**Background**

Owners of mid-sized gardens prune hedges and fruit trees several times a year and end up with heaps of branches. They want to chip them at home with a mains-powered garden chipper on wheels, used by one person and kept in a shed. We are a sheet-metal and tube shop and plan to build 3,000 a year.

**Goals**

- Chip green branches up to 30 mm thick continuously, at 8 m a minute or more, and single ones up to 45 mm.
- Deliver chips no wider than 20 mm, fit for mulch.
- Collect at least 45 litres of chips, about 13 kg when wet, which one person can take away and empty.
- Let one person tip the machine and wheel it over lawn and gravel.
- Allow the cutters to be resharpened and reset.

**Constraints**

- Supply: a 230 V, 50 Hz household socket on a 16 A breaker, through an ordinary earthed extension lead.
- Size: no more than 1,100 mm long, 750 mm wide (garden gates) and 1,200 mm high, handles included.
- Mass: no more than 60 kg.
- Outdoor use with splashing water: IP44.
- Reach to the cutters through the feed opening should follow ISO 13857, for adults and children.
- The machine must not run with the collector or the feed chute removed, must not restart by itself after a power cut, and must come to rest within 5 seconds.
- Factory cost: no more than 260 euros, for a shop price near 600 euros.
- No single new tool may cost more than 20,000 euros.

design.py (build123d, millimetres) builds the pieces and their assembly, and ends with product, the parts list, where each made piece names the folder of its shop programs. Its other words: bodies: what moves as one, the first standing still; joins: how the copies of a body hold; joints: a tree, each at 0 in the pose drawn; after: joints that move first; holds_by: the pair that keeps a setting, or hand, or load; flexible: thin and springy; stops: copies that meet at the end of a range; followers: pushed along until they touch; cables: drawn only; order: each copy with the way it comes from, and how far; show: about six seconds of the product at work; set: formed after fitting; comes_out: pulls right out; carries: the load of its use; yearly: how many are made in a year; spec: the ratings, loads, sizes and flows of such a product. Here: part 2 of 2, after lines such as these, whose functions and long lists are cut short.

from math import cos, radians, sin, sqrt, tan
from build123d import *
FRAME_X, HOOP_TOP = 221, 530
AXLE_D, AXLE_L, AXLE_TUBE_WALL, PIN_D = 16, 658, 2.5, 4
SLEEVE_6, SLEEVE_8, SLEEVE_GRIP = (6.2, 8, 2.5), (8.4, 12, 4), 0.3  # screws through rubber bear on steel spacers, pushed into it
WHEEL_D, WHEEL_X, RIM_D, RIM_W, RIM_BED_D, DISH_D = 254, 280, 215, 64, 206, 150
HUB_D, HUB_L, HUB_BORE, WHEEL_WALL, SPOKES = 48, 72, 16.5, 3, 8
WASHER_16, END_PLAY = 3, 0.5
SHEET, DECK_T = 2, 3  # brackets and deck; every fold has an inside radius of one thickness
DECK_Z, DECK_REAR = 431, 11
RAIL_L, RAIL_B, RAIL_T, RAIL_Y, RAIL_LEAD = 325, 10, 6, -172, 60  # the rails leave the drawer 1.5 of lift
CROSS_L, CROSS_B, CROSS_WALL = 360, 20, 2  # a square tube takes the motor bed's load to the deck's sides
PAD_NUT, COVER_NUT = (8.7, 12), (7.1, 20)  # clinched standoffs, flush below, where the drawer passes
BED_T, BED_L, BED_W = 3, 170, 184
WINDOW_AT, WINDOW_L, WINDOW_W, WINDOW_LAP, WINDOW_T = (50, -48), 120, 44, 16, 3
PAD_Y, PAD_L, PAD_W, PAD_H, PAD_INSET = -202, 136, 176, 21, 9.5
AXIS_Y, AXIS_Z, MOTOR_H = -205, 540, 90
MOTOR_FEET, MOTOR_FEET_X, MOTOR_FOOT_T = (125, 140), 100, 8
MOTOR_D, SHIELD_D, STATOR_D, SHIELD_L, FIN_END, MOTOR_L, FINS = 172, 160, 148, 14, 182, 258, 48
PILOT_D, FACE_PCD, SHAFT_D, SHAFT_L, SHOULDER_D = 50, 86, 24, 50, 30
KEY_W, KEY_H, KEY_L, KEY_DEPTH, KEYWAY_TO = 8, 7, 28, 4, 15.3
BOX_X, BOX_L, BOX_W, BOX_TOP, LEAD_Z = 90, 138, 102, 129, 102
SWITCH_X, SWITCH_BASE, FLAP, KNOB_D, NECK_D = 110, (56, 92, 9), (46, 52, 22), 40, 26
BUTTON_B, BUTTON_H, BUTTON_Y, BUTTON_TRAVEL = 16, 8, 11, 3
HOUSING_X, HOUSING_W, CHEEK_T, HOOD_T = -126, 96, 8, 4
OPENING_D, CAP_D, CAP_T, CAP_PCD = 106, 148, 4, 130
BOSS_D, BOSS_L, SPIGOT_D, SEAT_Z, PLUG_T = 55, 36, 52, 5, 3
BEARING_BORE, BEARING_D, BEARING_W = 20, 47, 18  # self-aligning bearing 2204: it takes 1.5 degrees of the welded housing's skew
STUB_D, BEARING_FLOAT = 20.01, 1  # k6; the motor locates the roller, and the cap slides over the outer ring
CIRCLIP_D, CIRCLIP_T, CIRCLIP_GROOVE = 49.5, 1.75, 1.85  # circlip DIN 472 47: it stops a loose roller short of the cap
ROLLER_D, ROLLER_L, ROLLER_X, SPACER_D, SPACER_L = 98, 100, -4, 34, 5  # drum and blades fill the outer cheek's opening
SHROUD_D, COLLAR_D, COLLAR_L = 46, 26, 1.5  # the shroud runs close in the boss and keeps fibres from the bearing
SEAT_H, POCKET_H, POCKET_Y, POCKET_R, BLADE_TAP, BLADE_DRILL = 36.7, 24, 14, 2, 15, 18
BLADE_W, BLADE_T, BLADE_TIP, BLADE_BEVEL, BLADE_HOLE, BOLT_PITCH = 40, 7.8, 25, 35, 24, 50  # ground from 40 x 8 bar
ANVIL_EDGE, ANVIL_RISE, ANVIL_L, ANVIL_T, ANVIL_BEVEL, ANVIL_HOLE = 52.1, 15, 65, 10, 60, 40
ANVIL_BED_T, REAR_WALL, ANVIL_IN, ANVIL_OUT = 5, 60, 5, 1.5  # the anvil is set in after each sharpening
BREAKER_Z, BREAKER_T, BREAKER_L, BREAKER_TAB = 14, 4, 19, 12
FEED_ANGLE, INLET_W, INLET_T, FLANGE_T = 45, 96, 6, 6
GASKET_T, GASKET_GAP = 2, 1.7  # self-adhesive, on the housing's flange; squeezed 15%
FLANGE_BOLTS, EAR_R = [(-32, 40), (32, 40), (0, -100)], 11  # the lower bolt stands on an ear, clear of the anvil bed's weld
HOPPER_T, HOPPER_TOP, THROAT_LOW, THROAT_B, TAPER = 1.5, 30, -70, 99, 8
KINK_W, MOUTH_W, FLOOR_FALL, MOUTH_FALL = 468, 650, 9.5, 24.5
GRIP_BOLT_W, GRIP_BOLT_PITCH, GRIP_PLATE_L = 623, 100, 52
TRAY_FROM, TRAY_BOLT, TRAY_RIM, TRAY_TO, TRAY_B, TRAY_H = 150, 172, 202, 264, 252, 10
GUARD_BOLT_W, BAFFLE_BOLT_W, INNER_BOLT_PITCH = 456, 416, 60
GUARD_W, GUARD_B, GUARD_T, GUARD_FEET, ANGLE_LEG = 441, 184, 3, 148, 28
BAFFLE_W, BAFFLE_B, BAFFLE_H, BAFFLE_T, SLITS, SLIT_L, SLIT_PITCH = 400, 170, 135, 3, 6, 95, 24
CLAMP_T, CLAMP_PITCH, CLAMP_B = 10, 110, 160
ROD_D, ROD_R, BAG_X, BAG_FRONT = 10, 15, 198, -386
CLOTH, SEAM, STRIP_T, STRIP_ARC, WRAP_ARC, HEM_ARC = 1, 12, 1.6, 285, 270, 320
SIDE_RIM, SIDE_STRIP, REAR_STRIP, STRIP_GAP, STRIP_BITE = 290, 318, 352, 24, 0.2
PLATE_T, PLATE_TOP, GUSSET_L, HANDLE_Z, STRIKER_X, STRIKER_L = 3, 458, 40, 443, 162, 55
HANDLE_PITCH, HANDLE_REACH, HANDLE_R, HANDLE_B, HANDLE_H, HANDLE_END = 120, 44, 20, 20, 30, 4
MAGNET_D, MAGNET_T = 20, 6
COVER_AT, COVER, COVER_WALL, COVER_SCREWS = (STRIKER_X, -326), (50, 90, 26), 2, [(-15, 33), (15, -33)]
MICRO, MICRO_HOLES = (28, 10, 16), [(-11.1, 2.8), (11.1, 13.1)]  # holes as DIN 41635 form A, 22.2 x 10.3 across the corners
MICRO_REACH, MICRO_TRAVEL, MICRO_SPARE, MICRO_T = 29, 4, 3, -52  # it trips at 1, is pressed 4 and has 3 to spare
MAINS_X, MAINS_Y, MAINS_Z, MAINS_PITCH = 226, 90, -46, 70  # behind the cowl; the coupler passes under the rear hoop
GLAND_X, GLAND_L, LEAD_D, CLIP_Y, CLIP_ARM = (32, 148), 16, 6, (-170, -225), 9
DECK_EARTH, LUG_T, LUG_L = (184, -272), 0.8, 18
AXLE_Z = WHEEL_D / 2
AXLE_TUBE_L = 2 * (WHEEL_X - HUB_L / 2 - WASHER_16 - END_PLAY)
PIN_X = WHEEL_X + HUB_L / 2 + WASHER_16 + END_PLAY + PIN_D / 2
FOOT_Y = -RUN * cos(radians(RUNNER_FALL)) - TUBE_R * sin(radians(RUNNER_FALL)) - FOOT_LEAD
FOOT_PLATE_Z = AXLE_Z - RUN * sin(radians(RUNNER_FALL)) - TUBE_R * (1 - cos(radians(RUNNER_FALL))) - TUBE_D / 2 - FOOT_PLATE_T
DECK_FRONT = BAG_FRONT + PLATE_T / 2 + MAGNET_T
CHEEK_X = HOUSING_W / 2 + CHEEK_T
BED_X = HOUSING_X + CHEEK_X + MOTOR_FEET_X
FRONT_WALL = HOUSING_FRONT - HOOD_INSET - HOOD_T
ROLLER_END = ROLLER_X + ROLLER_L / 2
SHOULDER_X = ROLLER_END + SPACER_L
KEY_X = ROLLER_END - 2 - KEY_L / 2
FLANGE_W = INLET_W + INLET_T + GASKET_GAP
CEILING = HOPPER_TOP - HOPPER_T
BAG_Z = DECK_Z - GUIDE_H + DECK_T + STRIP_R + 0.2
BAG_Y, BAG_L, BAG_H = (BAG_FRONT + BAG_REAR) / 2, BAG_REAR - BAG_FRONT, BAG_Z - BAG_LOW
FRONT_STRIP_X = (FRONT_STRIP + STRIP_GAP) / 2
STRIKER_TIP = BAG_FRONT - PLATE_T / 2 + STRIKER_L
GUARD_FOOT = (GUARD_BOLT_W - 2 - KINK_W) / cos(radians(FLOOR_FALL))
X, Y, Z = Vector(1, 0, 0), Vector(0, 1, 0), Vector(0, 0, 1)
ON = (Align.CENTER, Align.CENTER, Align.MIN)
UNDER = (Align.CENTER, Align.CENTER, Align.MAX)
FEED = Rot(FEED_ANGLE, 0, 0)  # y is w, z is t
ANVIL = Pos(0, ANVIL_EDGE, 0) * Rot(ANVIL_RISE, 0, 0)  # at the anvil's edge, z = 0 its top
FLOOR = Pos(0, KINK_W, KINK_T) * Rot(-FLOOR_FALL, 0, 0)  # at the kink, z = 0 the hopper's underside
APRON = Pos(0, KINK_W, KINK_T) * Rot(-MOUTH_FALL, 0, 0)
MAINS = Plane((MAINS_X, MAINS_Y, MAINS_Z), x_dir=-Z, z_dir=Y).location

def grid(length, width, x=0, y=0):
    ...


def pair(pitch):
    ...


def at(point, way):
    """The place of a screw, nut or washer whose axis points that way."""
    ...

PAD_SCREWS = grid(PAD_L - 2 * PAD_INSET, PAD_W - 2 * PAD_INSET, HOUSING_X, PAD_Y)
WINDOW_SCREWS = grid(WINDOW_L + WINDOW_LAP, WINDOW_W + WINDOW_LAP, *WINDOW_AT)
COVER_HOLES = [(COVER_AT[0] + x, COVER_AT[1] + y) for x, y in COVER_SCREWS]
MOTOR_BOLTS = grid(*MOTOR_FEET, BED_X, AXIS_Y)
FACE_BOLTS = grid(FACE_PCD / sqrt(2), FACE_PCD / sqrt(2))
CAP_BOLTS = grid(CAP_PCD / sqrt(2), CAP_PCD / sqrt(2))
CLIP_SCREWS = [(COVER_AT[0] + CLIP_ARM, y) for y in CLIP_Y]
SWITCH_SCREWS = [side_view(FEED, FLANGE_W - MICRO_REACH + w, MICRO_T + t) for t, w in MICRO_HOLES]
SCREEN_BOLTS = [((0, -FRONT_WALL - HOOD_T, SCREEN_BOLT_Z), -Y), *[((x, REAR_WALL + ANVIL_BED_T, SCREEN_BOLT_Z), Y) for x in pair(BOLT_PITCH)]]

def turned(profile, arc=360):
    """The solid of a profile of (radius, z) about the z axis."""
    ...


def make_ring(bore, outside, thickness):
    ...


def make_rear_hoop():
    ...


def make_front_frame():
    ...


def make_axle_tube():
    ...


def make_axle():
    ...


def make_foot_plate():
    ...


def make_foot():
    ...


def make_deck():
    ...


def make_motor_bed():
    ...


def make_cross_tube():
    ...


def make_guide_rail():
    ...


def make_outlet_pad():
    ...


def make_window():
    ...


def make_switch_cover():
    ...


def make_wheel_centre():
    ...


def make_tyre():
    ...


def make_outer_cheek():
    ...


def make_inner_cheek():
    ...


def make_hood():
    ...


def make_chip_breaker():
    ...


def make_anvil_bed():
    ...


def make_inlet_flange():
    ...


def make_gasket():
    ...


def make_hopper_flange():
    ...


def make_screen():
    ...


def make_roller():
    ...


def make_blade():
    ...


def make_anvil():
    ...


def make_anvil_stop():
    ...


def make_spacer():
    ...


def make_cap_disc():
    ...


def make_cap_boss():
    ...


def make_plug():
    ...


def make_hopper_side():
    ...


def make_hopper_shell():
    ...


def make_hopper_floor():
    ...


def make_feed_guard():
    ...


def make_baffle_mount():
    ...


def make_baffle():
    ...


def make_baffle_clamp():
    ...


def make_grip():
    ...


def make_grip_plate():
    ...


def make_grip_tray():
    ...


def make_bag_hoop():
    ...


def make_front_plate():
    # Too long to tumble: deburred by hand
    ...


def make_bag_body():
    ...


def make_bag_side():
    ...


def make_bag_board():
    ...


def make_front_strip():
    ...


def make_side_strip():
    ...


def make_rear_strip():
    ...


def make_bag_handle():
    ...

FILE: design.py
# Bought: the motor comes wired, with its box, capacitor, breaker, thermal trip, brake and no-volt switch.
# It takes 2800 W and 12.8 A, and gives 2200 W: 7.5 N m at 2800 rpm.
# The switch's coil lies in series with stop button, trip, bag switch and hopper switch.

def make_motor():
    r, foot = MOTOR_D / 2, -MOTOR_H
    with BuildPart() as motor:
        with BuildSketch():
            Polygon((-4, SHOULDER_D / 2 + 0.1), (-4, PILOT_D / 2), (0, PILOT_D / 2), (0, SHIELD_D / 2), (SHIELD_L, SHIELD_D / 2), (SHIELD_L, STATOR_D / 2),
                    (FIN_END, STATOR_D / 2), (FIN_END, r), (MOTOR_L - 13, r), (MOTOR_L, r - 8), (MOTOR_L, 0), (60, 0), (60, SHOULDER_D / 2 + 0.1), align=None)
        revolve(axis=Axis.X)
        with BuildSketch(Plane.YZ.offset(SHIELD_L)):
            with PolarLocations(r - 7, FINS):
                Rectangle(14, 3)
        extrude(amount=FIN_END - SHIELD_L)
        with BuildSketch(Plane.YZ.offset(MOTOR_L)):  # fan grille
            with GridLocations(14, 14, 7, 7):
                Rectangle(9, 9)
        extrude(amount=-6, mode=Mode.SUBTRACT)
        with BuildSketch(Plane.YZ.offset(MOTOR_FEET_X)):
            Polygon((48, foot), (88, foot), (88, foot + MOTOR_FOOT_T), (58, foot + MOTOR_FOOT_T), (52, -50), (42, -56), align=None)
            mirror(about=Plane.YZ)
        extrude(amount=80, both=True)
        with Locations([(x, y, foot + MOTOR_FOOT_T) for x, y in grid(*MOTOR_FEET, MOTOR_FEET_X)]):
            Hole(5, MOTOR_FOOT_T)
        with BuildPart() as box:
            with BuildSketch(Plane.XY.offset(BOX_TOP)):
                with Locations((BOX_X, 0)):
                    RectangleRounded(BOX_L, BOX_W, 3)
            extrude(amount=55 - BOX_TOP)
            chamfer(box.edges().group_by(Axis.Z)[-1], 2)
            with Locations((BOX_X - 38, 0, BOX_TOP)):
                Box(40, BOX_W - 14, 3, mode=Mode.SUBTRACT)
        with Locations((SWITCH_X - 2, 0, BOX_TOP)):
            Box(*SWITCH_BASE, align=ON)
        with Locations([(SWITCH_X, y, BOX_TOP + SWITCH_BASE[2]) for y in pair(2 * BUTTON_Y)]):
            Box(BUTTON_B + 0.4, BUTTON_B + 0.4, 4 + BUTTON_TRAVEL, align=UNDER, mode=Mode.SUBTRACT)
        with Locations(at((BOX_X + BOX_L / 2, 0, LEAD_Z), X), *[at((x, BOX_W / 2, LEAD_Z), Y) for x in GLAND_X]):  # glands
            Cylinder(9, GLAND_L, align=ON)
        with Locations([(x, BOX_W / 2 + GLAND_L / 2, LEAD_Z) for x in GLAND_X]):  # their elbows turn the leads down onto the fins
            Cylinder(6, GLAND_L, align=UNDER)
        with Locations(MAINS):  # pad for the mains inlet
            Box(MAINS_PITCH + 12, 60, 40, align=UNDER)
            with GridLocations(MAINS_PITCH, 0, 2, 1):
                Hole(2, 9)
        with Locations([at((0, y, z), -X) for y, z in FACE_BOLTS]):
            Hole(4, 16)
    return motor.part


def make_mains_inlet():
    # A CEE 7/7 plug in a collar: body 36.5 with earth strips in two grooves, pins 4.8 x 19, 19 apart
    with BuildPart() as inlet:
        Box(MAINS_PITCH + 12, 60, 3, align=ON)
        Cylinder(29, 60, align=ON)
        with Locations(at((0, -26, 16), -Y)):
            Cylinder(8, 14, align=ON)
        with GridLocations(MAINS_PITCH, 0, 2, 1):
            Hole(2.25, 3.5)
        with Locations((0, 0, 22)):
            Cylinder(27, 38, align=ON, mode=Mode.SUBTRACT)
            Cylinder(18.25, 18, align=ON)
            with GridLocations(0, 36, 1, 2):
                Box(5, 4, 18, align=ON, mode=Mode.SUBTRACT)
            with GridLocations(19, 0, 2, 1):
                Cylinder(2.4, 37, align=ON)
    return inlet.part


def make_motor_shaft():
    with BuildPart() as shaft:
        with Locations(at((SHOULDER_X, 0, 0), X)):
            Cylinder(SHOULDER_D / 2, 64.8, align=ON)
            Cylinder(SHAFT_D / 2 - 0.01, SHAFT_L, align=UNDER)
        with Locations(at((SHOULDER_X - SHAFT_L, 0, 0), -X)):
            Hole(4, 19)  # DIN 332 centre hole M8
        with Locations((KEY_X, 0, 0)):
            add(make_key(), mode=Mode.SUBTRACT)
    return shaft.part


def make_key():
    with BuildPart() as key:
        with BuildSketch(Plane.XZ.offset(KEY_DEPTH - SHAFT_D / 2)):
            SlotOverall(KEY_L, KEY_W)
        extrude(amount=-KEY_H)
    return key.part


def make_stop_flap():
    length, width, height = FLAP
    with BuildPart() as flap:
        Box(*FLAP, align=ON)
        fillet(flap.edges().filter_by(Axis.Z), 2)
        Box(length - 4, width - 4, height - 2, align=ON, mode=Mode.SUBTRACT)
        Hole(NECK_D / 2 + 0.2)
    return flap.part


def make_stop_knob():
    # Sprung in the flap: struck, its pusher presses the stop button
    neck, r = NECK_D / 2, KNOB_D / 2
    with BuildPart() as knob:
        add(turned([(0, -4), (neck + 2, -4), (neck + 2, -2), (neck, -2), (neck, BUTTON_TRAVEL), (r, BUTTON_TRAVEL), (r, 10), (r - 4, 12), (0, 13)]))
        with Locations((0, BUTTON_Y - 3)):
            Cylinder(4, FLAP[2] - BUTTON_H, align=UNDER)
    return knob.part


def make_microswitch():
    # Sealed, with a sprung overtravel plunger and a potted lead
    with BuildPart() as switch:
        Box(*MICRO, align=ON)
        with Locations((0, 0, MICRO[2])):
            Hole(1.55, MICRO_TRAVEL + 4 + MICRO_SPARE)
        with Locations([at((x, 0, z), Y) for x, z in MICRO_HOLES]):
            Hole(1.6)
    return switch.part


def make_cable_clip():
    with BuildPart() as clip:
        with BuildSketch(Plane.XZ):
            Rectangle(CLIP_ARM + 5, 2, align=(Align.MIN, Align.MIN))
            with Locations((0, LEAD_D / 2 + 1)):
                Circle(LEAD_D / 2 + 1)
                Circle(LEAD_D / 2, mode=Mode.SUBTRACT)
        extrude(amount=5, both=True)
        with Locations((CLIP_ARM, 0)):
            Hole(2.15)
    return clip.part


def make_earth_lug():
    with BuildPart() as lug:
        Cylinder(5, LUG_T, align=ON)
        Box(LUG_L - 8, 4, LUG_T, align=(Align.MIN, Align.CENTER, Align.MIN))
        with Locations(at((LUG_L, 0, 2.5), X)):
            Cylinder(2.5, 10, align=UNDER)
        Hole(2.65)
    return lug.part


def make_split_pin():
    with BuildPart() as pin:
        Cylinder(PIN_D / 2 - 0.02, AXLE_D + 3)
        with Locations((0, 0, AXLE_D / 2 + 4)):
            Torus(2.8, 0.9, rotation=(90, 0, 0))
        with Locations([Pos(0, 0, -AXLE_D / 2 - 0.5) * Rot(0, spread, 0) for spread in (-25, 25)]):
            Box(1.4, 2.6, 8, align=UNDER)
    return pin.part


def make_circlip():
    return turned([(CIRCLIP_D / 2 - 4, 0), (CIRCLIP_D / 2, 0), (CIRCLIP_D / 2, CIRCLIP_T), (CIRCLIP_D / 2 - 4, CIRCLIP_T)], 330)


def make_magnet():
    return turned([(2.25, 0), (MAGNET_D / 2, 0), (MAGNET_D / 2, MAGNET_T), (4.75, MAGNET_T), (2.25, MAGNET_T - 2.5)])


HEXAGON = {4: (7, 2.8, 3.2), 5: (8, 3.5, 4.7), 6: (10, 4, 5.2), 8: (13, 5.3, 6.8)}  # across flats, head height, nut height


def make_bolt(d, length):
    with BuildPart() as bolt:
        with BuildSketch():
            RegularPolygon(HEXAGON[d][0] / 2, 6, major_radius=False)
        extrude(amount=HEXAGON[d][1])
        Cylinder(d / 2, length, align=UNDER)
    return bolt.part


def make_nut(d, collar=0):
    flats, _, height = HEXAGON[d]
    with BuildPart() as nut:
        with BuildSketch():
            RegularPolygon(flats / 2, 6, major_radius=False)
        extrude(amount=height)
        Cylinder(0.45 * flats, height + collar, align=ON)
        Hole(d / 2)
    return nut.part


def make_screw(d, length, head, height):
    return turned([(0, -length), (d / 2, -length), (d / 2, 0), (head / 2, 0), (head / 2, height), (0, height)])


def make_sunk_screw(d, length):
    return turned([(0, -length), (d / 2, -length), (d / 2, -0.62 * d), (1.12 * d, 0), (0, 0)])


def make_clinch_nut(d, shank, body, height):
    return turned([(d / 2, -0.9), (shank / 2, -0.9), (shank / 2, 0), (body / 2, 0), (body / 2, height), (d / 2, height)])


if __name__ == "__main__":
    axle = Pos(0, 0, AXLE_Z)
    deck = Pos(0, 0, DECK_Z)
    cutter = Pos(HOUSING_X, AXIS_Y, AXIS_Z)
    motor = cutter * Pos(CHEEK_X, 0, 0)
    switch = motor * Pos(SWITCH_X, 0, BOX_TOP + SWITCH_BASE[2])
    inlet = motor * MAINS
    cap = cutter * at((-CHEEK_X, 0, 0), -X)
    hopper = cutter * FEED
    drawer = Pos(0, BAG_Y, BAG_Z)
    plate = Pos(0, BAG_FRONT, BAG_Z)
    cover = deck * Pos(*COVER_AT)
    magnet = at((0, DECK_FRONT, HANDLE_Z), -Y)
    bag_switch = at((STRIKER_X, STRIKER_TIP + MICRO_REACH, HANDLE_Z), -Y)
    hopper_switch = hopper * Plane((CHEEK_X + MICRO[1] / 2, FLANGE_W - MICRO_REACH, MICRO_T), x_dir=Z, z_dir=Y).location
    baffle = hopper * at((0, BAFFLE_W - SHEET / 2, CLAMP_T), -Y)
    wheels = [axle * at((s * WHEEL_X, 0, 0), X * s) for s in (-1, 1)]
    feet = [Pos(x, FOOT_Y, 0) for x in pair(2 * FRAME_X)]
    sides = [drawer * Pos(s * BAG_X, 0, 0) * Rot(0, 0, 90 * s) for s in (-1, 1)]
    blades = [cutter * Rot(turn, 0, 0) * Pos(ROLLER_X, BLADE_TIP, SEAT_H + BLADE_T) * Rot(180, 0, 0) for turn in (0, 180)]

    anvil_bolts = [cutter * ANVIL * at((x, ANVIL_HOLE, -ANVIL_T - ANVIL_BED_T), -Z) for x in pair(BOLT_PITCH)]
    screen_bolts = [cutter * at(*bolt) for bolt in SCREEN_BOLTS]
    cap_bolts = [cap * Pos(x, y, CAP_T) for x, y in CAP_BOLTS]
    joint = hopper * Plane((0, INLET_W, 0), x_dir=-X, z_dir=Y).location
    flange_bolts = [joint * Pos(x, t, FLANGE_W + FLANGE_T - INLET_W) for x, t in FLANGE_BOLTS]
    top_bolts = [hopper * Pos(x, w, HOPPER_TOP) for w in (BAFFLE_BOLT_W, GUARD_BOLT_W) for x in pair(INNER_BOLT_PITCH)]
    through_bolts = ([hopper * FLOOR * at((x, GUARD_FOOT, 0), -Z) for x in pair(GUARD_FEET)]
                     + [hopper * APRON * at((x, TRAY_BOLT, 0), -Z) for x in pair(GRIP_BOLT_PITCH)]
                     + [hopper * Pos(x, GRIP_BOLT_W, HOPPER_TOP) for x in pair(GRIP_BOLT_PITCH)])
    earth = deck * Pos(*DECK_EARTH) * Rot(0, 0, 90)
    flip = Rot(180, 0, 0)

    wheel_centre, tyre, foot, foot_plate, blade = make_wheel_centre(), make_tyre(), make_foot(), make_foot_plate(), make_blade()
    bag_side, side_strip, front_strip, microswitch = make_bag_side(), make_side_strip(), make_front_strip(), make_microswitch()
    plunger = Pos(0, 0, MICRO_REACH) * Cylinder(1.5, MICRO_REACH - MICRO[2] + MICRO_TRAVEL + 4, align=UNDER)
    washer_5, washer_6, washer_8, sleeve_6 = make_ring(5.3, 10, 1), make_ring(6.4, 12, 1.6), make_ring(8.4, 16, 1.6), make_ring(*SLEEVE_6)
    spring_5, spring_8, button = make_ring(5.1, 9.2, 1.2), make_ring(8.1, 14.8, 2), Box(BUTTON_B, BUTTON_B, BUTTON_H + 4, align=ON)

    clinch_4, clinch_6, screw_4 = make_clinch_nut(4, 5.4, 7.9, 2), make_clinch_nut(6, 8.7, 11, 4), make_screw(4, 8, 8, 3.1)

    assembly = Compound(children=[
        axle * at((-AXLE_TUBE_L / 2, 0, 0), X) * make_axle_tube(),  # Axle tube-1
        axle * make_rear_hoop(),  # Rear hoop-1
        axle * make_front_frame(),  # Front frame-1
        *[p * Pos(0, 0, FOOT_PLATE_Z) * foot_plate for p in feet],  # Foot plate
        deck * make_deck(),  # Deck-1
        deck * Pos(BED_X, AXIS_Y, 0) * make_motor_bed(),  # Motor bed-1
        deck * Pos(0, AXIS_Y + (BED_W + CROSS_B) / 2, CROSS_B / 2) * make_cross_tube(),  # Cross tube-1
        *[deck * Pos(x, RAIL_Y, -DECK_T - RAIL_T / 2) * make_guide_rail() for x in pair(2 * BAG_X)],  # Guide rail
        *[deck * Pos(x, y, -DECK_T) * make_ring(6, *PAD_NUT) for x, y in PAD_SCREWS],  # Pad nut
        *[deck * Pos(x, y, -DECK_T) * make_ring(5, *COVER_NUT) for x, y in COVER_HOLES],  # Cover nut
        *[deck * at((x, y, -DECK_T), -Z) * clinch_4 for x, y in WINDOW_SCREWS],  # Window nut
        *[deck * Pos(x, y, -DECK_T) * Cylinder(2, 12, align=ON) for x, y in CLIP_SCREWS],  # Clip screw
        deck * Pos(*DECK_EARTH, -DECK_T) * Cylinder(2.5, 12, align=ON),  # Earth stud-1
        *[p * foot for p in feet],  # Foot
        *[p * Pos(0, 0, FOOT_PLATE_Z) * flip * make_ring(*SLEEVE_8) for p in feet],  # Foot sleeve
        *[p * Pos(0, 0, FOOT_PLATE_Z - SLEEVE_8[2]) * flip * washer_8 for p in feet],  # Foot washer
        *[p * Pos(0, 0, FOOT_PLATE_Z - SLEEVE_8[2] - 1.6) * flip * make_bolt(8, 16) for p in feet],  # Foot bolt
        axle * at((0, 0, 0), X) * make_axle(),  # Axle-1
        *[p * wheel_centre for p in wheels],  # Wheel centre
        *[p * tyre for p in wheels],  # Tyre
        *[p * Pos(0, 0, z) * make_ring(17, 30, WASHER_16) for z in (-HUB_L / 2 - END_PLAY - WASHER_16, HUB_L / 2 + END_PLAY) for p in wheels],  # Wheel washer
        *[axle * Pos(x, 0, 0) * Plane((0, 0, 0), x_dir=Z, z_dir=Y).location * make_split_pin() for x in pair(2 * PIN_X)],  # Split pin
        deck * Pos(HOUSING_X, PAD_Y, 0) * make_outlet_pad(),  # Outlet pad-1
        *[deck * Pos(x, y, PAD_NUT[1] - DECK_T) * make_screw(6, 10, 10, 6) for x, y in PAD_SCREWS],  # Pad screw
        deck * Pos(*WINDOW_AT) * make_window(),  # Window-1
        *[deck * Pos(x, y, WINDOW_T) * screw_4 for x, y in WINDOW_SCREWS],  # Window screw
        magnet * make_magnet(),  # Magnet-1
        magnet * Pos(0, 0, MAGNET_T - 0.27) * make_sunk_screw(4, 16),  # Magnet screw-1
        magnet * Pos(0, 0, -DECK_T) * flip * make_nut(4, 1.8),  # Magnet nut-1
        cover * make_switch_cover(),  # Switch cover-1
        *[cover * Pos(x, y, COVER[2]) * washer_5 for x, y in COVER_SCREWS],  # Cover washer
        *[cover * Pos(x, y, COVER[2] + 1) * spring_5 for x, y in COVER_SCREWS],  # Cover spring washer
        *[cover * Pos(x, y, COVER[2] + 2.2) * make_screw(5, 20, 9.5, 3.7) for x, y in COVER_SCREWS],  # Cover screw
        bag_switch * microswitch,  # Bag switch-1
        bag_switch * plunger,  # Bag switch plunger-1
        *[bag_switch * at((x, -MICRO[1] / 2, z), -Y) * make_screw(2.9, 16, 5.6, 2.4) for x, z in MICRO_HOLES],  # Bag switch screw
        *[deck * Pos(COVER_AT[0], y) * make_cable_clip() for y in CLIP_Y],  # Cable clip
        *[deck * Pos(x, y, 2) * make_nut(4, 1.8) for x, y in CLIP_SCREWS],  # Clip nut
        earth * make_earth_lug(),  # Earth lug-1
        earth * Pos(0, 0, LUG_T) * spring_5,  # Earth washer-1
        earth * Pos(0, 0, LUG_T + 1.2) * make_nut(5),  # Earth nut-1
        motor * make_motor(),  # Motor-1
        cutter * make_motor_shaft(),  # Motor shaft-1
        inlet * make_mains_inlet(),  # Mains inlet-1
        *[inlet * Pos(x, 0, 3) * make_screw(4, 10, 8, 3.1) for x in pair(MAINS_PITCH)],  # Inlet screw
        switch * make_stop_flap(),  # Stop flap-1
        switch * Pos(0, 0, FLAP[2]) * make_stop_knob(),  # Stop knob-1
        switch * Pos(0, BUTTON_Y, -4) * button,  # Stop button-1
        switch * Pos(0, -BUTTON_Y, -4) * button,  # Start button-1
        *[Pos(x, y, AXIS_Z - MOTOR_H - BED_T) * flip * make_bolt(8, 25) for x, y in MOTOR_BOLTS],  # Motor bolt
        *[Pos(x, y, AXIS_Z - MOTOR_H + MOTOR_FOOT_T) * washer_8 for x, y in MOTOR_BOLTS],  # Motor washer
        *[Pos(x, y, AXIS_Z - MOTOR_H + MOTOR_FOOT_T + 1.6) * make_nut(8, 2.4) for x, y in MOTOR_BOLTS],  # Motor nut
        cutter * at((HOUSING_W / 2, 0, 0), X) * make_inner_cheek(),  # Inner cheek-1
        cutter * at((-CHEEK_X, 0, 0), X) * make_outer_cheek(),  # Outer cheek-1
        cutter * make_hood(),  # Hood-1
        cutter * Pos(0, -FRONT_WALL, BREAKER_Z) * make_chip_breaker(),  # Chip breaker-1
        cutter * make_anvil_bed(),  # Anvil bed-1
        joint * make_inlet_flange(),  # Inlet flange-1
        *[cutter * at((HOUSING_W / 2 + 0.04, y, z), -X) * make_sunk_screw(8, 20) for y, z in FACE_BOLTS],  # Housing screw
        hopper_switch * microswitch,  # Hopper switch-1
        hopper_switch * plunger,  # Hopper switch plunger-1
        *[cutter * at((CHEEK_X + MICRO[1], y, z), X) * make_screw(3, 16, 5.6, 2.4) for y, z in SWITCH_SCREWS],  # Hopper switch screw
        cutter * ANVIL * Rot(0, 180, 0) * make_anvil(),  # Anvil-1
        *[cutter * ANVIL * Pos(x, ANVIL_HOLE - 3.8 - ANVIL_IN, -ANVIL_T - ANVIL_BED_T) * make_anvil_stop() for x in pair(BOLT_PITCH)],  # Anvil stop
        *[p * make_ring(8.7, 16.6, 2) for p in anvil_bolts],  # Anvil washer
        *[p * Pos(0, 0, 2) * make_bolt(8, 16) for p in anvil_bolts],  # Anvil bolt
        cutter * make_screen(),  # Screen-1
        *[p * spring_5 for p in screen_bolts],  # Screen washer
        *[p * Pos(0, 0, 1.2) * make_bolt(5, 12) for p in screen_bolts],  # Screen bolt
        cutter * at((ROLLER_END, 0, 0), X) * make_spacer(),  # Spacer-1
        cutter * Pos(KEY_X, 0, 0) * make_key(),  # Key-1
        cutter * make_roller(),  # Roller-1
        *[p * blade for p in blades],  # Blade
        *[p * Pos(x, BLADE_HOLE, 0) * flip * make_sunk_screw(10, 20) for p in blades for x in pair(BOLT_PITCH)],  # Blade screw
        cap * Pos(0, 0, SEAT_Z + BEARING_W) * make_ring(8.4, COLLAR_D, 4),  # Centre washer-1
        cap * Pos(0, 0, SEAT_Z + BEARING_W + 4) * make_bolt(8, 100),  # Centre bolt-1
        cap * make_cap_disc(),  # Cap disc-1
        cap * make_cap_boss(),  # Cap boss-1
        cap * Pos(0, 0, SEAT_Z) * make_ring(BEARING_BORE, 28.6, BEARING_W),  # Bearing inner ring-1
        cap * Pos(0, 0, SEAT_Z) * make_ring(28.8, BEARING_D, BEARING_W),  # Bearing outer ring-1
        cap * Pos(0, 0, SEAT_Z + BEARING_W + BEARING_FLOAT) * make_circlip(),  # Circlip-1
        cap * Pos(0, 0, BOSS_L) * make_plug(),  # Plug-1
        *[p * spring_8 for p in cap_bolts],  # Cap washer
        *[p * Pos(0, 0, 2) * make_bolt(8, 14) for p in cap_bolts],  # Cap bolt
        joint * Pos(0, 0, INLET_T + (GASKET_GAP - GASKET_T) / 2) * make_gasket(),  # Gasket-1
        joint * Pos(0, 0, FLANGE_W - INLET_W) * make_hopper_flange(),  # Hopper flange-1
        *[p * washer_6 for p in flange_bolts],  # Flange washer
        *[p * Pos(0, 0, 1.6) * make_bolt(6, 25) for p in flange_bolts],  # Flange bolt
        hopper * make_hopper_shell(),  # Hopper shell-1
        hopper * make_hopper_side(),  # Hopper side-1
        hopper * make_hopper_floor(),  # Hopper floor-1
        hopper * make_baffle_mount(),  # Baffle mount-1
        baffle * make_baffle(),  # Baffle-1
        *[baffle * Pos(x, 0) * sleeve_6 for x in pair(CLAMP_PITCH)],  # Clamp sleeve
        baffle * Pos(0, 0, SLEEVE_6[2]) * make_baffle_clamp(),  # Baffle clamp-1
        *[baffle * Pos(x, 0, -SHEET) * flip * make_bolt(6, 16) for x in pair(CLAMP_PITCH)],  # Clamp bolt
        *[baffle * Pos(x, 0, SLEEVE_6[2] + SHEET) * make_nut(6, 1.8) for x in pair(CLAMP_PITCH)],  # Clamp nut
        hopper * make_feed_guard(),  # Feed guard-1
        *[p * Pos(0, 0, -HOPPER_T - t) * flip * clinch_6 for p, t in zip(top_bolts, 2 * [SHEET] + 2 * [GUARD_T])],  # Top nut
        *[p * make_bolt(6, 10) for p in top_bolts],  # Top bolt
        hopper * make_grip(),  # Grip-1
        hopper * Pos(0, 0, CEILING - SHEET) * make_grip_plate(),  # Grip plate-1
        hopper * APRON * Pos(0, 0, HOPPER_T) * make_grip_tray(),  # Grip tray-1
        *[p * Pos(0, 0, -HOPPER_T - t) * flip * make_bolt(6, 14) for p, t in zip(through_bolts, 2 * [GUARD_T] + 4 * [SHEET])],  # Hopper bolt
        *[p * washer_6 for p in through_bolts],  # Hopper washer
        *[p * Pos(0, 0, 1.6) * make_nut(6, 1.8) for p in through_bolts],  # Hopper nut
        drawer * make_bag_hoop(),  # Bag hoop-1
        plate * make_front_plate(),  # Front plate-1
        drawer * make_bag_body(),  # Bag body-1
        *[p * bag_side for p in sides],  # Bag side
        drawer * Pos(0, 0, 2 * CLOTH - BAG_H) * make_bag_board(),  # Bag board-1
        *[plate * Pos(x, 0, 0) * front_strip for x in pair(2 * FRONT_STRIP_X)],  # Front strip
        *[Pos(0, (SIDE_STRIP - SIDE_RIM) / 2) * p * side_strip for p in sides],  # Side strip
        drawer * Pos(0, BAG_L / 2, 0) * Rot(0, 0, 180) * make_rear_strip(),  # Rear strip-1
        Pos(0, BAG_FRONT - PLATE_T / 2, HANDLE_Z) * make_bag_handle(),  # Bag handle-1
        *[at((x, BAG_FRONT + PLATE_T / 2, HANDLE_Z), Y) * make_screw(8, 16, 14, 4.4) for x in pair(HANDLE_PITCH)],  # Handle screw
        *[at((x, BAG_FRONT - PLATE_T / 2 - HANDLE_END, HANDLE_Z), -Y) * Rot(0, 0, 90) * make_nut(8) for x in pair(HANDLE_PITCH)],  # Handle nut
        at((STRIKER_X, BAG_FRONT - PLATE_T / 2, HANDLE_Z), -Y) * make_bolt(8, STRIKER_L),  # Striker bolt-1
        at((STRIKER_X, BAG_FRONT + PLATE_T / 2, HANDLE_Z), Y) * make_nut(8, 2.4),  # Striker nut-1
    ])


def copies(name, count, first=1):
    return [f"{name}-{k}" for k in range(first, first + count)]


def made(names, material, finish, **more):
    return {name: {"folder": name.lower().replace(" ", "_"), "material": material, "finish": finish, **more} for name in names}


def put(names, way=None, travel=40):
    step = {"put": [names] if isinstance(names, str) else names}
    return step | {"from": list(way), "travel": travel} if way else step


def lead(d, finish, *points):
    return {"d": d, "finish": finish, "through": [["frame", list(p), list(way)] for p, way in points]}


W, T = Y.rotate(Axis.X, FEED_ANGLE), Z.rotate(Axis.X, FEED_ANGLE)
ANVIL_UP, FLOOR_UP, APRON_UP = (Z.rotate(Axis.X, a) for a in (ANVIL_RISE, FEED_ANGLE - FLOOR_FALL, FEED_ANGLE - MOUTH_FALL))
CENTRE = Vector(HOUSING_X, AXIS_Y, AXIS_Z)
FACE = CENTRE + X * CHEEK_X
BUTTONS = FACE + (SWITCH_X, 0, BOX_TOP + SWITCH_BASE[2])
GLANDS = [FACE + (x, (BOX_W + GLAND_L) / 2, LEAD_Z - GLAND_L) for x in GLAND_X]
HARNESS = [(GLANDS[1], -Z), *[(FACE + X * x + Y.rotate(Axis.X, a) * (MOTOR_D + LEAD_D + 1) / 2, -Z.rotate(Axis.X, a)) for x, a in ((154, 35), (170, 0), (187, -35))],
           ((128, -141, DECK_Z + 10), (0.8, -0.3, -0.45)), *[((COVER_AT[0], y, DECK_Z + LEAD_D / 2 + 1), -Y) for y in CLIP_Y]]
CLINCHED = copies("Pad nut", 4) + copies("Cover nut", 2) + copies("Window nut", 4) + copies("Clip screw", 2) + ["Earth stud-1"]
PAINT, RUBBER, EARTH = "#d4d7d9 paint", "black rubber", "#8fb52b plastic"
MOTOR = "induction motor 230 V 50 Hz 2800 W input 2800 rpm IP44, with capacitor, 14 A overload breaker, thermal trip, 2 s run-down brake and two-pole no-volt switch"
SWITCH = "microswitch 250 V 16 A IP67, with an overtravel plunger of 7 mm and a sheathed lead"

product = {
    "name": "Electric drum chipper",
    "yearly": 3000,
    "pieces": {
        **made(["Axle tube", "Rear hoop", "Front frame", "Foot plate", "Deck", "Motor bed", "Cross tube", "Guide rail", "Inner cheek", "Outer cheek", "Hood", "Chip breaker", "Anvil bed",
                "Inlet flange", "Screen", "Cap disc", "Cap boss", "Hopper flange", "Feed guard", "Grip", "Bag hoop", "Front plate"], "mild steel S235", PAINT),
        **made(["Hopper shell", "Hopper side", "Hopper floor", "Baffle mount", "Baffle clamp", "Grip plate", "Grip tray"], "steel DC01", PAINT),
        **made(["Axle", "Spacer"], "free-cutting steel 11SMnPb30", "zinc steel"),
        **made(["Anvil stop"], "mild steel S235", "zinc steel"),

        **made(["Roller"], "steel C45", "blackened steel"),
        **made(["Blade", "Anvil"], "tool steel O1", "steel"),
        **made(["Wheel centre", "Plug"], "PP", "#c9ccce plastic"),
        **made(["Bag handle"], "PA6-GF30", "#45484b plastic"),
        **made(["Switch cover"], "PC-ABS V0", "#45484b plastic"),
        **made(["Tyre", "Foot"], "rubber NR", RUBBER),
        **made(["Outlet pad", "Gasket", "Baffle"], "rubber EPDM", RUBBER),
        **made(["Bag board"], "plywood", "birch"),  # exterior grade
        **made(["Window"], "acrylic", "clear"),
        **made(["Bag body", "Bag side"], "fabric", "#b9bdbf fabric"),
        **made(["Front strip", "Side strip", "Rear strip"], "PVC", "#c9ccce plastic", flexible=True),
        "Motor": {"bought": MOTOR, "material": "aluminium", "finish": "#b4b8bc paint", "grams": 18000, "threads": [
            {"male": False, "d": 8, "pitch": 1.25, "from": [0, y, z], "to": [16, y, z]} for y, z in FACE_BOLTS] + [
            {"male": False, "d": 4, "pitch": 0.7, "from": [MAINS_X, MAINS_Y, MAINS_Z + z], "to": [MAINS_X, MAINS_Y - 9, MAINS_Z + z]} for z in pair(MAINS_PITCH)]},
        "Mains inlet": {"bought": "shrouded mains plug CEE 7/7, 250 V 16 A, earthed, IP44", "material": "PA6", "finish": "black plastic"},
        "Motor shaft": {"bought": MOTOR, "material": "steel", "finish": "steel", "threads": [
            {"male": False, "d": 8, "pitch": 1.25, "from": [SHOULDER_X - SHAFT_L, 0, 0], "to": [SHOULDER_X - SHAFT_L + 19, 0, 0]}]},
        **{name: {"bought": MOTOR, "material": "PC", "finish": colour + " plastic"}
           for name, colour in {"Stop flap": "#e3b81f", "Stop knob": "#c0281e", "Stop button": "#c0281e", "Start button": "#2e8b45"}.items()},
        **{name + part: {"bought": SWITCH + ", " + name.lower(), "material": "PBT", "finish": "black plastic"}
           for name in ("Bag switch", "Hopper switch") for part in ("", " plunger")},
        **{f"Bearing {ring} ring": {"bought": "self-aligning ball bearing 2204-2RS", "material": "bearing steel 100Cr6", "finish": "steel"} for ring in ("inner", "outer")},

        "Magnet": {"bought": "ferrite pot magnet 20 x 6, countersunk, 30 N", "material": "steel", "finish": "nickel"},
        "Key": {"bought": "parallel key DIN 6885 A 8 x 7 x 28", "material": "steel C45", "finish": "steel"},
        "Circlip": {"bought": "circlip DIN 472 47 x 1.75", "material": "spring steel", "finish": "blackened steel", "flexible": True},
        "Split pin": {"bought": "split pin ISO 1234 4 x 25", "material": "steel", "finish": "zinc steel", "set": True},
        "Cable clip": {"bought": "P-clip 6 mm for M4", "material": "PA6", "finish": "black plastic"},
        "Earth lug": {"bought": "crimp ring terminal M5, 2.5 mm2", "material": "copper", "finish": "tin"},
        **{name: {"bought": size, "material": "steel", "finish": "zinc steel"} for size, names in {
            "spring washer DIN 127 M8": ["Cap washer"], "toothed conical contact washer M6": ["Flange washer"],
            "spring washer DIN 127 M5": ["Screen washer", "Cover spring washer", "Earth washer"],
            "wedge-lock washer pair DIN 25201 M8, wide": ["Anvil washer"], "hardened shaft-end washer 8.4 x 26 x 4": ["Centre washer"],
            "spacer 6.2 x 8 x 2.5": ["Clamp sleeve"], "spacer 8.4 x 12 x 4": ["Foot sleeve"]}.items() for name in names},
        **{name: {"bought": size} for size, names in {
            "CLINCH M6": ["Top nut"], "CLINCH M4": ["Window nut"], "STANDOFF M6x12": ["Pad nut"], "STANDOFF M5x20": ["Cover nut"],
            "STUD M5x12": ["Earth stud"], "STUD M4x12": ["Clip screw"],
            "ISO7089 M16": ["Wheel washer"], "ISO7089 M8": ["Foot washer", "Motor washer"], "ISO7089 M6": ["Hopper washer"],
            "ISO7089 M5": ["Cover washer"], "ISO4032 M8": ["Handle nut"], "ISO4032 M5": ["Earth nut"],
            "ISO7040 M8": ["Motor nut", "Striker nut"], "ISO7040 M6": ["Clamp nut", "Hopper nut"], "ISO10511 M4": ["Magnet nut", "Clip nut"],
            "ISO4017 M8x55": ["Striker bolt"], "ISO4017 M8x25": ["Motor bolt"], "ISO4017 M8x16": ["Anvil bolt"], "ISO4017 M8x14": ["Cap bolt"],
            "ISO4017 M6x25": ["Flange bolt"], "ISO4017 M6x16": ["Clamp bolt"], "ISO4017 M6x14": ["Hopper bolt"], "ISO4017 M5x12": ["Screen bolt"],
            "ISO10642 M4x16": ["Magnet screw"], "ISO7045 M5x20": ["Cover screw"], "TAPPING 2.9x16": ["Bag switch screw"]}.items() for name in names},
        **{name: {"bought": size + " with locking patch"} for size, names in {
            "ISO10642 M10x20": ["Blade screw"], "ISO10642 M8x20": ["Housing screw"], "ISO4017 M8x100": ["Centre bolt"], "ISO4017 M8x16": ["Foot bolt"],
            "ISO4017 M6x10": ["Top bolt"], "ISO7380 M8x16": ["Handle screw"], "ISO4762 M6x10": ["Pad screw"], "ISO7045 M4x10": ["Inlet screw"],
            "ISO7045 M4x8": ["Window screw"], "ISO7045 M3x16": ["Hopper switch screw"]}.items() for name in names},
    },
    "bodies": {
        "frame": ["Deck-1"],
        "rotor": ["Motor shaft-1", "Spacer-1", "Key-1", "Roller-1", *copies("Blade", 2), *copies("Blade screw", 4), "Centre washer-1", "Centre bolt-1", "Bearing inner ring-1"],
        "left wheel": ["Wheel centre-1", "Tyre-1"],
        "right wheel": ["Wheel centre-2", "Tyre-2"],
        "drawer": ["Bag hoop-1", "Front plate-1", "Bag body-1", "Bag board-1", *copies("Bag side", 2), *copies("Front strip", 2), *copies("Side strip", 2), "Rear strip-1",
                   "Bag handle-1", *copies("Handle screw", 2), *copies("Handle nut", 2), "Striker bolt-1", "Striker nut-1"],
        "flap": ["Stop flap-1"],
        "knob": ["Stop knob-1"],
        "stop button": ["Stop button-1"],
        "button": ["Start button-1"],
        "plunger": ["Bag switch plunger-1"],  # the hopper switch's plunger stays pressed until the hopper is unbolted
    },
    "joins": [
        # MIG welds
        *[[a + "-1", b + "-1", "weld"] for a, b in (
            ("Rear hoop", "Axle tube"), ("Front frame", "Axle tube"), ("Deck", "Rear hoop"), ("Deck", "Front frame"), ("Motor bed", "Deck"),
            ("Cross tube", "Deck"), ("Cross tube", "Motor bed"), ("Chip breaker", "Hood"), ("Cap boss", "Cap disc"),
            ("Hopper floor", "Hopper shell"), ("Hopper shell", "Hopper flange"),
            ("Hopper floor", "Hopper flange"), ("Hopper side", "Hopper shell"), ("Hopper side", "Hopper floor"), ("Hopper side", "Hopper flange"),
            ("Grip plate", "Grip"), ("Grip tray", "Grip"), ("Front plate", "Bag hoop"),
            ("Inlet flange", "Hood"), ("Inlet flange", "Anvil bed"))],
        *[[a + "-1", b + " cheek-1", "weld"] for a in ("Hood", "Anvil bed", "Inlet flange") for b in ("Inner", "Outer")],
        *[[plate, "Front frame-1", "weld"] for plate in copies("Foot plate", 2)],
        *[[rail, "Deck-1", "weld"] for rail in copies("Guide rail", 2)],
        *[[part, "Deck-1", "press"] for part in CLINCHED],
        *[[nut, "Baffle mount-1", "press"] for nut in copies("Top nut", 2)],
        *[[nut, "Feed guard-1", "press"] for nut in copies("Top nut", 2, 3)],
        *[[f"Tyre-{k}", f"Wheel centre-{k}", "press"] for k in (1, 2)],
        *[[pin, "Axle-1", "stake"] for pin in copies("Split pin", 2)],
        ["Bearing inner ring-1", "Roller-1", "press"],
        ["Circlip-1", "Cap boss-1", "snap"], ["Plug-1", "Cap boss-1", "snap"],
        ["Gasket-1", "Inlet flange-1", "glue"],
        *[[side, "Bag body-1", "sew"] for side in copies("Bag side", 2)],
        *[["Bag board-1", side, "glue"] for side in copies("Bag side", 2)],
        *[[strip, "Bag body-1", "clamp"] for strip in copies("Front strip", 2) + ["Rear strip-1"]],
        *[[f"Side strip-{k}", f"Bag side-{k}", "clamp"] for k in (1, 2)],
    ],
    "joints": [
        {"name": "cut", "type": "hinge", "on": "frame", "moves": "rotor", "at": CENTRE, "axis": -X},
        {"name": "left wheel", "type": "hinge", "on": "frame", "moves": "left wheel", "at": [-WHEEL_X, 0, AXLE_Z], "axis": X},
        {"name": "right wheel", "type": "hinge", "on": "frame", "moves": "right wheel", "at": [WHEEL_X, 0, AXLE_Z], "axis": X},
        {"name": "bag", "type": "slide", "on": "frame", "moves": "drawer", "at": [0, BAG_Y, BAG_Z], "axis": -Y, "range": [0, 380], "comes_out": True,
         "holds_by": ["Magnet-1", "Front plate-1"]},
        {"name": "flap", "type": "hinge", "on": "frame", "moves": "flap", "at": BUTTONS + Y * (FLAP[1] / 2), "axis": -X, "range": [0, 90], "holds_by": "hand"},
        {"name": "strike", "type": "slide", "on": "flap", "moves": "knob", "at": BUTTONS + Z * FLAP[2], "axis": -Z, "range": [0, BUTTON_TRAVEL]},
        {"name": "stop", "type": "slide", "on": "frame", "moves": "stop button", "at": BUTTONS + Y * BUTTON_Y, "axis": -Z, "range": [0, BUTTON_TRAVEL]},
        {"name": "start", "type": "slide", "on": "frame", "moves": "button", "at": BUTTONS - Y * BUTTON_Y, "axis": -Z, "range": [0, BUTTON_TRAVEL], "after": {"flap": 90}},
        {"name": "interlock", "type": "slide", "on": "frame", "moves": "plunger", "at": [STRIKER_X, STRIKER_TIP, HANDLE_Z], "axis": -Y, "range": [0, MICRO_TRAVEL]},
    ],
    "stops": [{"joint": "bag", "at": 0, "between": ["Front plate-1", "Magnet-1"]}],
    "followers": [{"joint": "interlock", "between": ["Bag switch plunger-1", "Striker bolt-1"], "toward": 1},
                  {"joint": "stop", "between": ["Stop button-1", "Stop knob-1"], "toward": -1}],
    "cables": [
        # 3 x 1.5 H07RN-F from the inlet to the box: live, neutral and earth
        lead(10, RUBBER, (FACE + (BOX_X + BOX_L / 2 + GLAND_L, 0, LEAD_Z), X), (FACE + (250, 0, LEAD_Z + 2), X), (FACE + (305, 25, 66), (0.2, 0.7, -0.7)),
             (FACE + (302, 96, -8), (-0.3, 0.4, -0.9)), (FACE + (MAINS_X + 40, MAINS_Y + 16, MAINS_Z), -X)),
        # Two cores in a sheath, tucked between motor and flange, to the hopper switch
        lead(LEAD_D, RUBBER, (GLANDS[0], -Z), (FACE + (16, 70, 57), (-0.5, 0.4, -0.75)),
             (CENTRE + X * (CHEEK_X + MICRO[1] / 2) + W * (FLANGE_W - MICRO_REACH + MICRO[2] / 2) + T * (MICRO_T + MICRO[0] / 2), -T)),
        # Three cores in one sheath lie on the fins and are clipped under the cowl: two to the bag switch, and the deck's earth
        # The housing is earthed by its bare seat on the motor, the hopper by the toothed washers on its bolts
        lead(LEAD_D, RUBBER, *HARNESS, ((STRIKER_X, COVER_AT[1] + COVER[1] / 2, DECK_Z + LEAD_D / 2 + 1), -Y), ((STRIKER_X, STRIKER_TIP + MICRO_REACH, HANDLE_Z), -Y)),
        lead(2.5, EARTH, *HARNESS, ((DECK_EARTH[0], DECK_EARTH[1] + LUG_L, DECK_Z + 2.5), -Y)),
    ],
    "order": [
        put("Deck-1"), put(CLINCHED, -Z), put(copies("Guide rail", 2), -Y, 380), put("Motor bed-1", Z), put("Cross tube-1", Z),
        put("Rear hoop-1", Y), put("Front frame-1", -Y, 450), put("Axle tube-1", Y - Z), put(copies("Foot plate", 2), -Z),
        put(copies("Foot", 2), -Z), put(copies("Foot sleeve", 2), -Z), put(copies("Foot washer", 2), -Z), put(copies("Foot bolt", 2), -Z),
        put("Axle-1", -X, 600),
        *[step for k, way in ((1, -X), (2, X)) for step in (
            put(f"Wheel washer-{k}", way, 100),
            {"group": f"wheel {k}", "steps": [put(f"Wheel centre-{k}"), put(f"Tyre-{k}", way, 70)]}, put(f"@wheel {k}", way, 100),
            put(f"Wheel washer-{k + 2}", way), put(f"Split pin-{k}", Y))],
        put("Outlet pad-1", Z), put(copies("Pad screw", 4), Z), put("Window-1", Z), put(copies("Window screw", 4), Z),
        put("Magnet-1", -Y), put("Magnet screw-1", -Y), put("Magnet nut-1", Y, 15),
        {"group": "interlock", "steps": [put("Switch cover-1"), put(["Bag switch-1", "Bag switch plunger-1"], -Z), put(copies("Bag switch screw", 2), -Z)]},
        put("@interlock", Z, 30), put(copies("Cover washer", 2), Z, 10), put(copies("Cover spring washer", 2), Z, 10), put(copies("Cover screw", 2), Z, 22),
        put(copies("Cable clip", 2), Z), put(copies("Clip nut", 2), Z), put("Earth lug-1", Z), put("Earth washer-1", Z), put("Earth nut-1", Z),
        {"group": "housing", "steps": [
            put("Hood-1"), put("Chip breaker-1", Y), put("Inner cheek-1", X), put("Anvil bed-1", -Z), put("Outer cheek-1", -X), put("Inlet flange-1", W),
            put(["Hopper switch-1", "Hopper switch plunger-1"], X), put(copies("Hopper switch screw", 2), X),
            {"put": ["Anvil-1"], "path": [ANVIL_UP * 14, W * 100]}, put(copies("Anvil stop", 2), -ANVIL_UP),  # shown here, but put in once the anvil is set to the blades
            put(copies("Anvil washer", 2), -ANVIL_UP), put(copies("Anvil bolt", 2), -ANVIL_UP)]},
        {"group": "roller", "steps": [
            put("Roller-1"), put(["Bearing outer ring-1", "Bearing inner ring-1"], -X),  # pressed on at the bench
            put("Blade-1", Z), put(copies("Blade screw", 2), Z), put("Blade-2", -Z), put(copies("Blade screw", 2, 3), -Z)]},
        {"group": "cap", "steps": [put("Cap disc-1"), put("Cap boss-1", -X), put("Circlip-1", -X)]},
        {"group": "cutter", "steps": [
            put(["Motor-1", "Motor shaft-1", "Stop flap-1", "Stop knob-1", "Stop button-1", "Start button-1"]),
            put("Mains inlet-1", Y), put(copies("Inlet screw", 2), Y), put("Spacer-1", -X, 60), put("Key-1", Y),
            put("@housing", -X, 70), put(copies("Housing screw", 4), -X, 130), put("@roller", -X, 120), put("Centre washer-1", -X), put("Centre bolt-1", -X, 120),
            put("@cap", -X), put(copies("Cap washer", 4), -X), put(copies("Cap bolt", 4), -X), put("Plug-1", -X)]},
        put("@cutter", Z, 150), put(copies("Motor bolt", 4), -Z, 60),
        *[{"put": [f"Motor {name}-{k}"], "path": [Z * 15, Y * 40 * (-1) ** k]} for name in ("washer", "nut") for k in range(1, 5)],
        put("Screen-1", -Z, 120), put(copies("Screen washer", 2, 2), Y, 90), put(copies("Screen bolt", 2, 2), Y, 90), put("Screen washer-1", -Y), put("Screen bolt-1", -Y),
        {"group": "baffle", "steps": [
            put("Baffle mount-1"), put(copies("Top nut", 2), -T), put("Baffle-1", -W), put(copies("Clamp sleeve", 2), -W), put("Baffle clamp-1", -W),
            put(copies("Clamp bolt", 2), W), put(copies("Clamp nut", 2), -W)]},
        {"group": "guard", "steps": [put("Feed guard-1"), put(copies("Top nut", 2, 3), -T)]},
        {"group": "grip", "steps": [put("Grip-1"), put("Grip plate-1", T), put("Grip tray-1", -APRON_UP)]},
        {"group": "hopper", "steps": [
            put("Hopper shell-1"), put("Hopper floor-1", -T), put("Hopper side-1", X), put("Hopper flange-1", -W),
            put("@baffle", W, 280), put(copies("Top bolt", 2), T), put("@guard", W, 240), put(copies("Top bolt", 2, 3), T),
            *[step for first, way in ((1, -FLOOR_UP), (3, -APRON_UP), (5, T)) for step in (
                *[put("@grip", W, 70)] * (first == 3), {"put": copies("Hopper bolt", 2, first), "path": [-way * 20, W * 260]},
                put(copies("Hopper washer", 2, first), way), put(copies("Hopper nut", 2, first), way))]]},
        put("Gasket-1", W), put("@hopper", W), put(copies("Flange washer", 3), W, 22), put(copies("Flange bolt", 3), W, 26),
        {"group": "bag", "steps": [put("Bag body-1"), put("Bag side-1", -X), put("Bag side-2", X), put("Bag board-1", Z, 420)]},
        {"group": "handle", "steps": [put("Bag handle-1"), put(copies("Handle nut", 2), -Z)]},
        {"group": "drawer", "steps": [
            put("Bag hoop-1"), put("Front plate-1", Z), put("@bag", -Z),
            put(copies("Front strip", 2), -Y), put("Side strip-1", Z - X), put("Side strip-2", Z + X), put("Rear strip-1", Z + Y),
            put("@handle", -Y), put(copies("Handle screw", 2), Y), put("Striker bolt-1", -Y), put("Striker nut-1", Y)]},
        put("@drawer", -Y, 420),
    ],
    "show": [
        {"move": {"flap": 90}, "seconds": 0.5}, {"move": {"start": BUTTON_TRAVEL}, "seconds": 0.3}, {"move": {"start": 0}, "seconds": 0.2}, {"move": {"flap": 0}, "seconds": 0.4},
        {"move": {"cut": 2160}, "seconds": 2, "steady": True}, {"move": {"strike": BUTTON_TRAVEL}, "seconds": 0.2}, {"move": {"strike": 0}, "seconds": 0.2},
        {"move": {"bag": 300}, "seconds": 1.2}, {"move": {"bag": 0}, "seconds": 1},
    ],
    "carries": [{"on": ["Bag board-1"], "newtons": 150}],
    "spec": {"size": [658, 921, 1047], "grams": 55000, "volts": 230, "watts": 2800, "ip": 44, "loads": [{"joint": "cut", "newton_metres": 7.5}]},
}
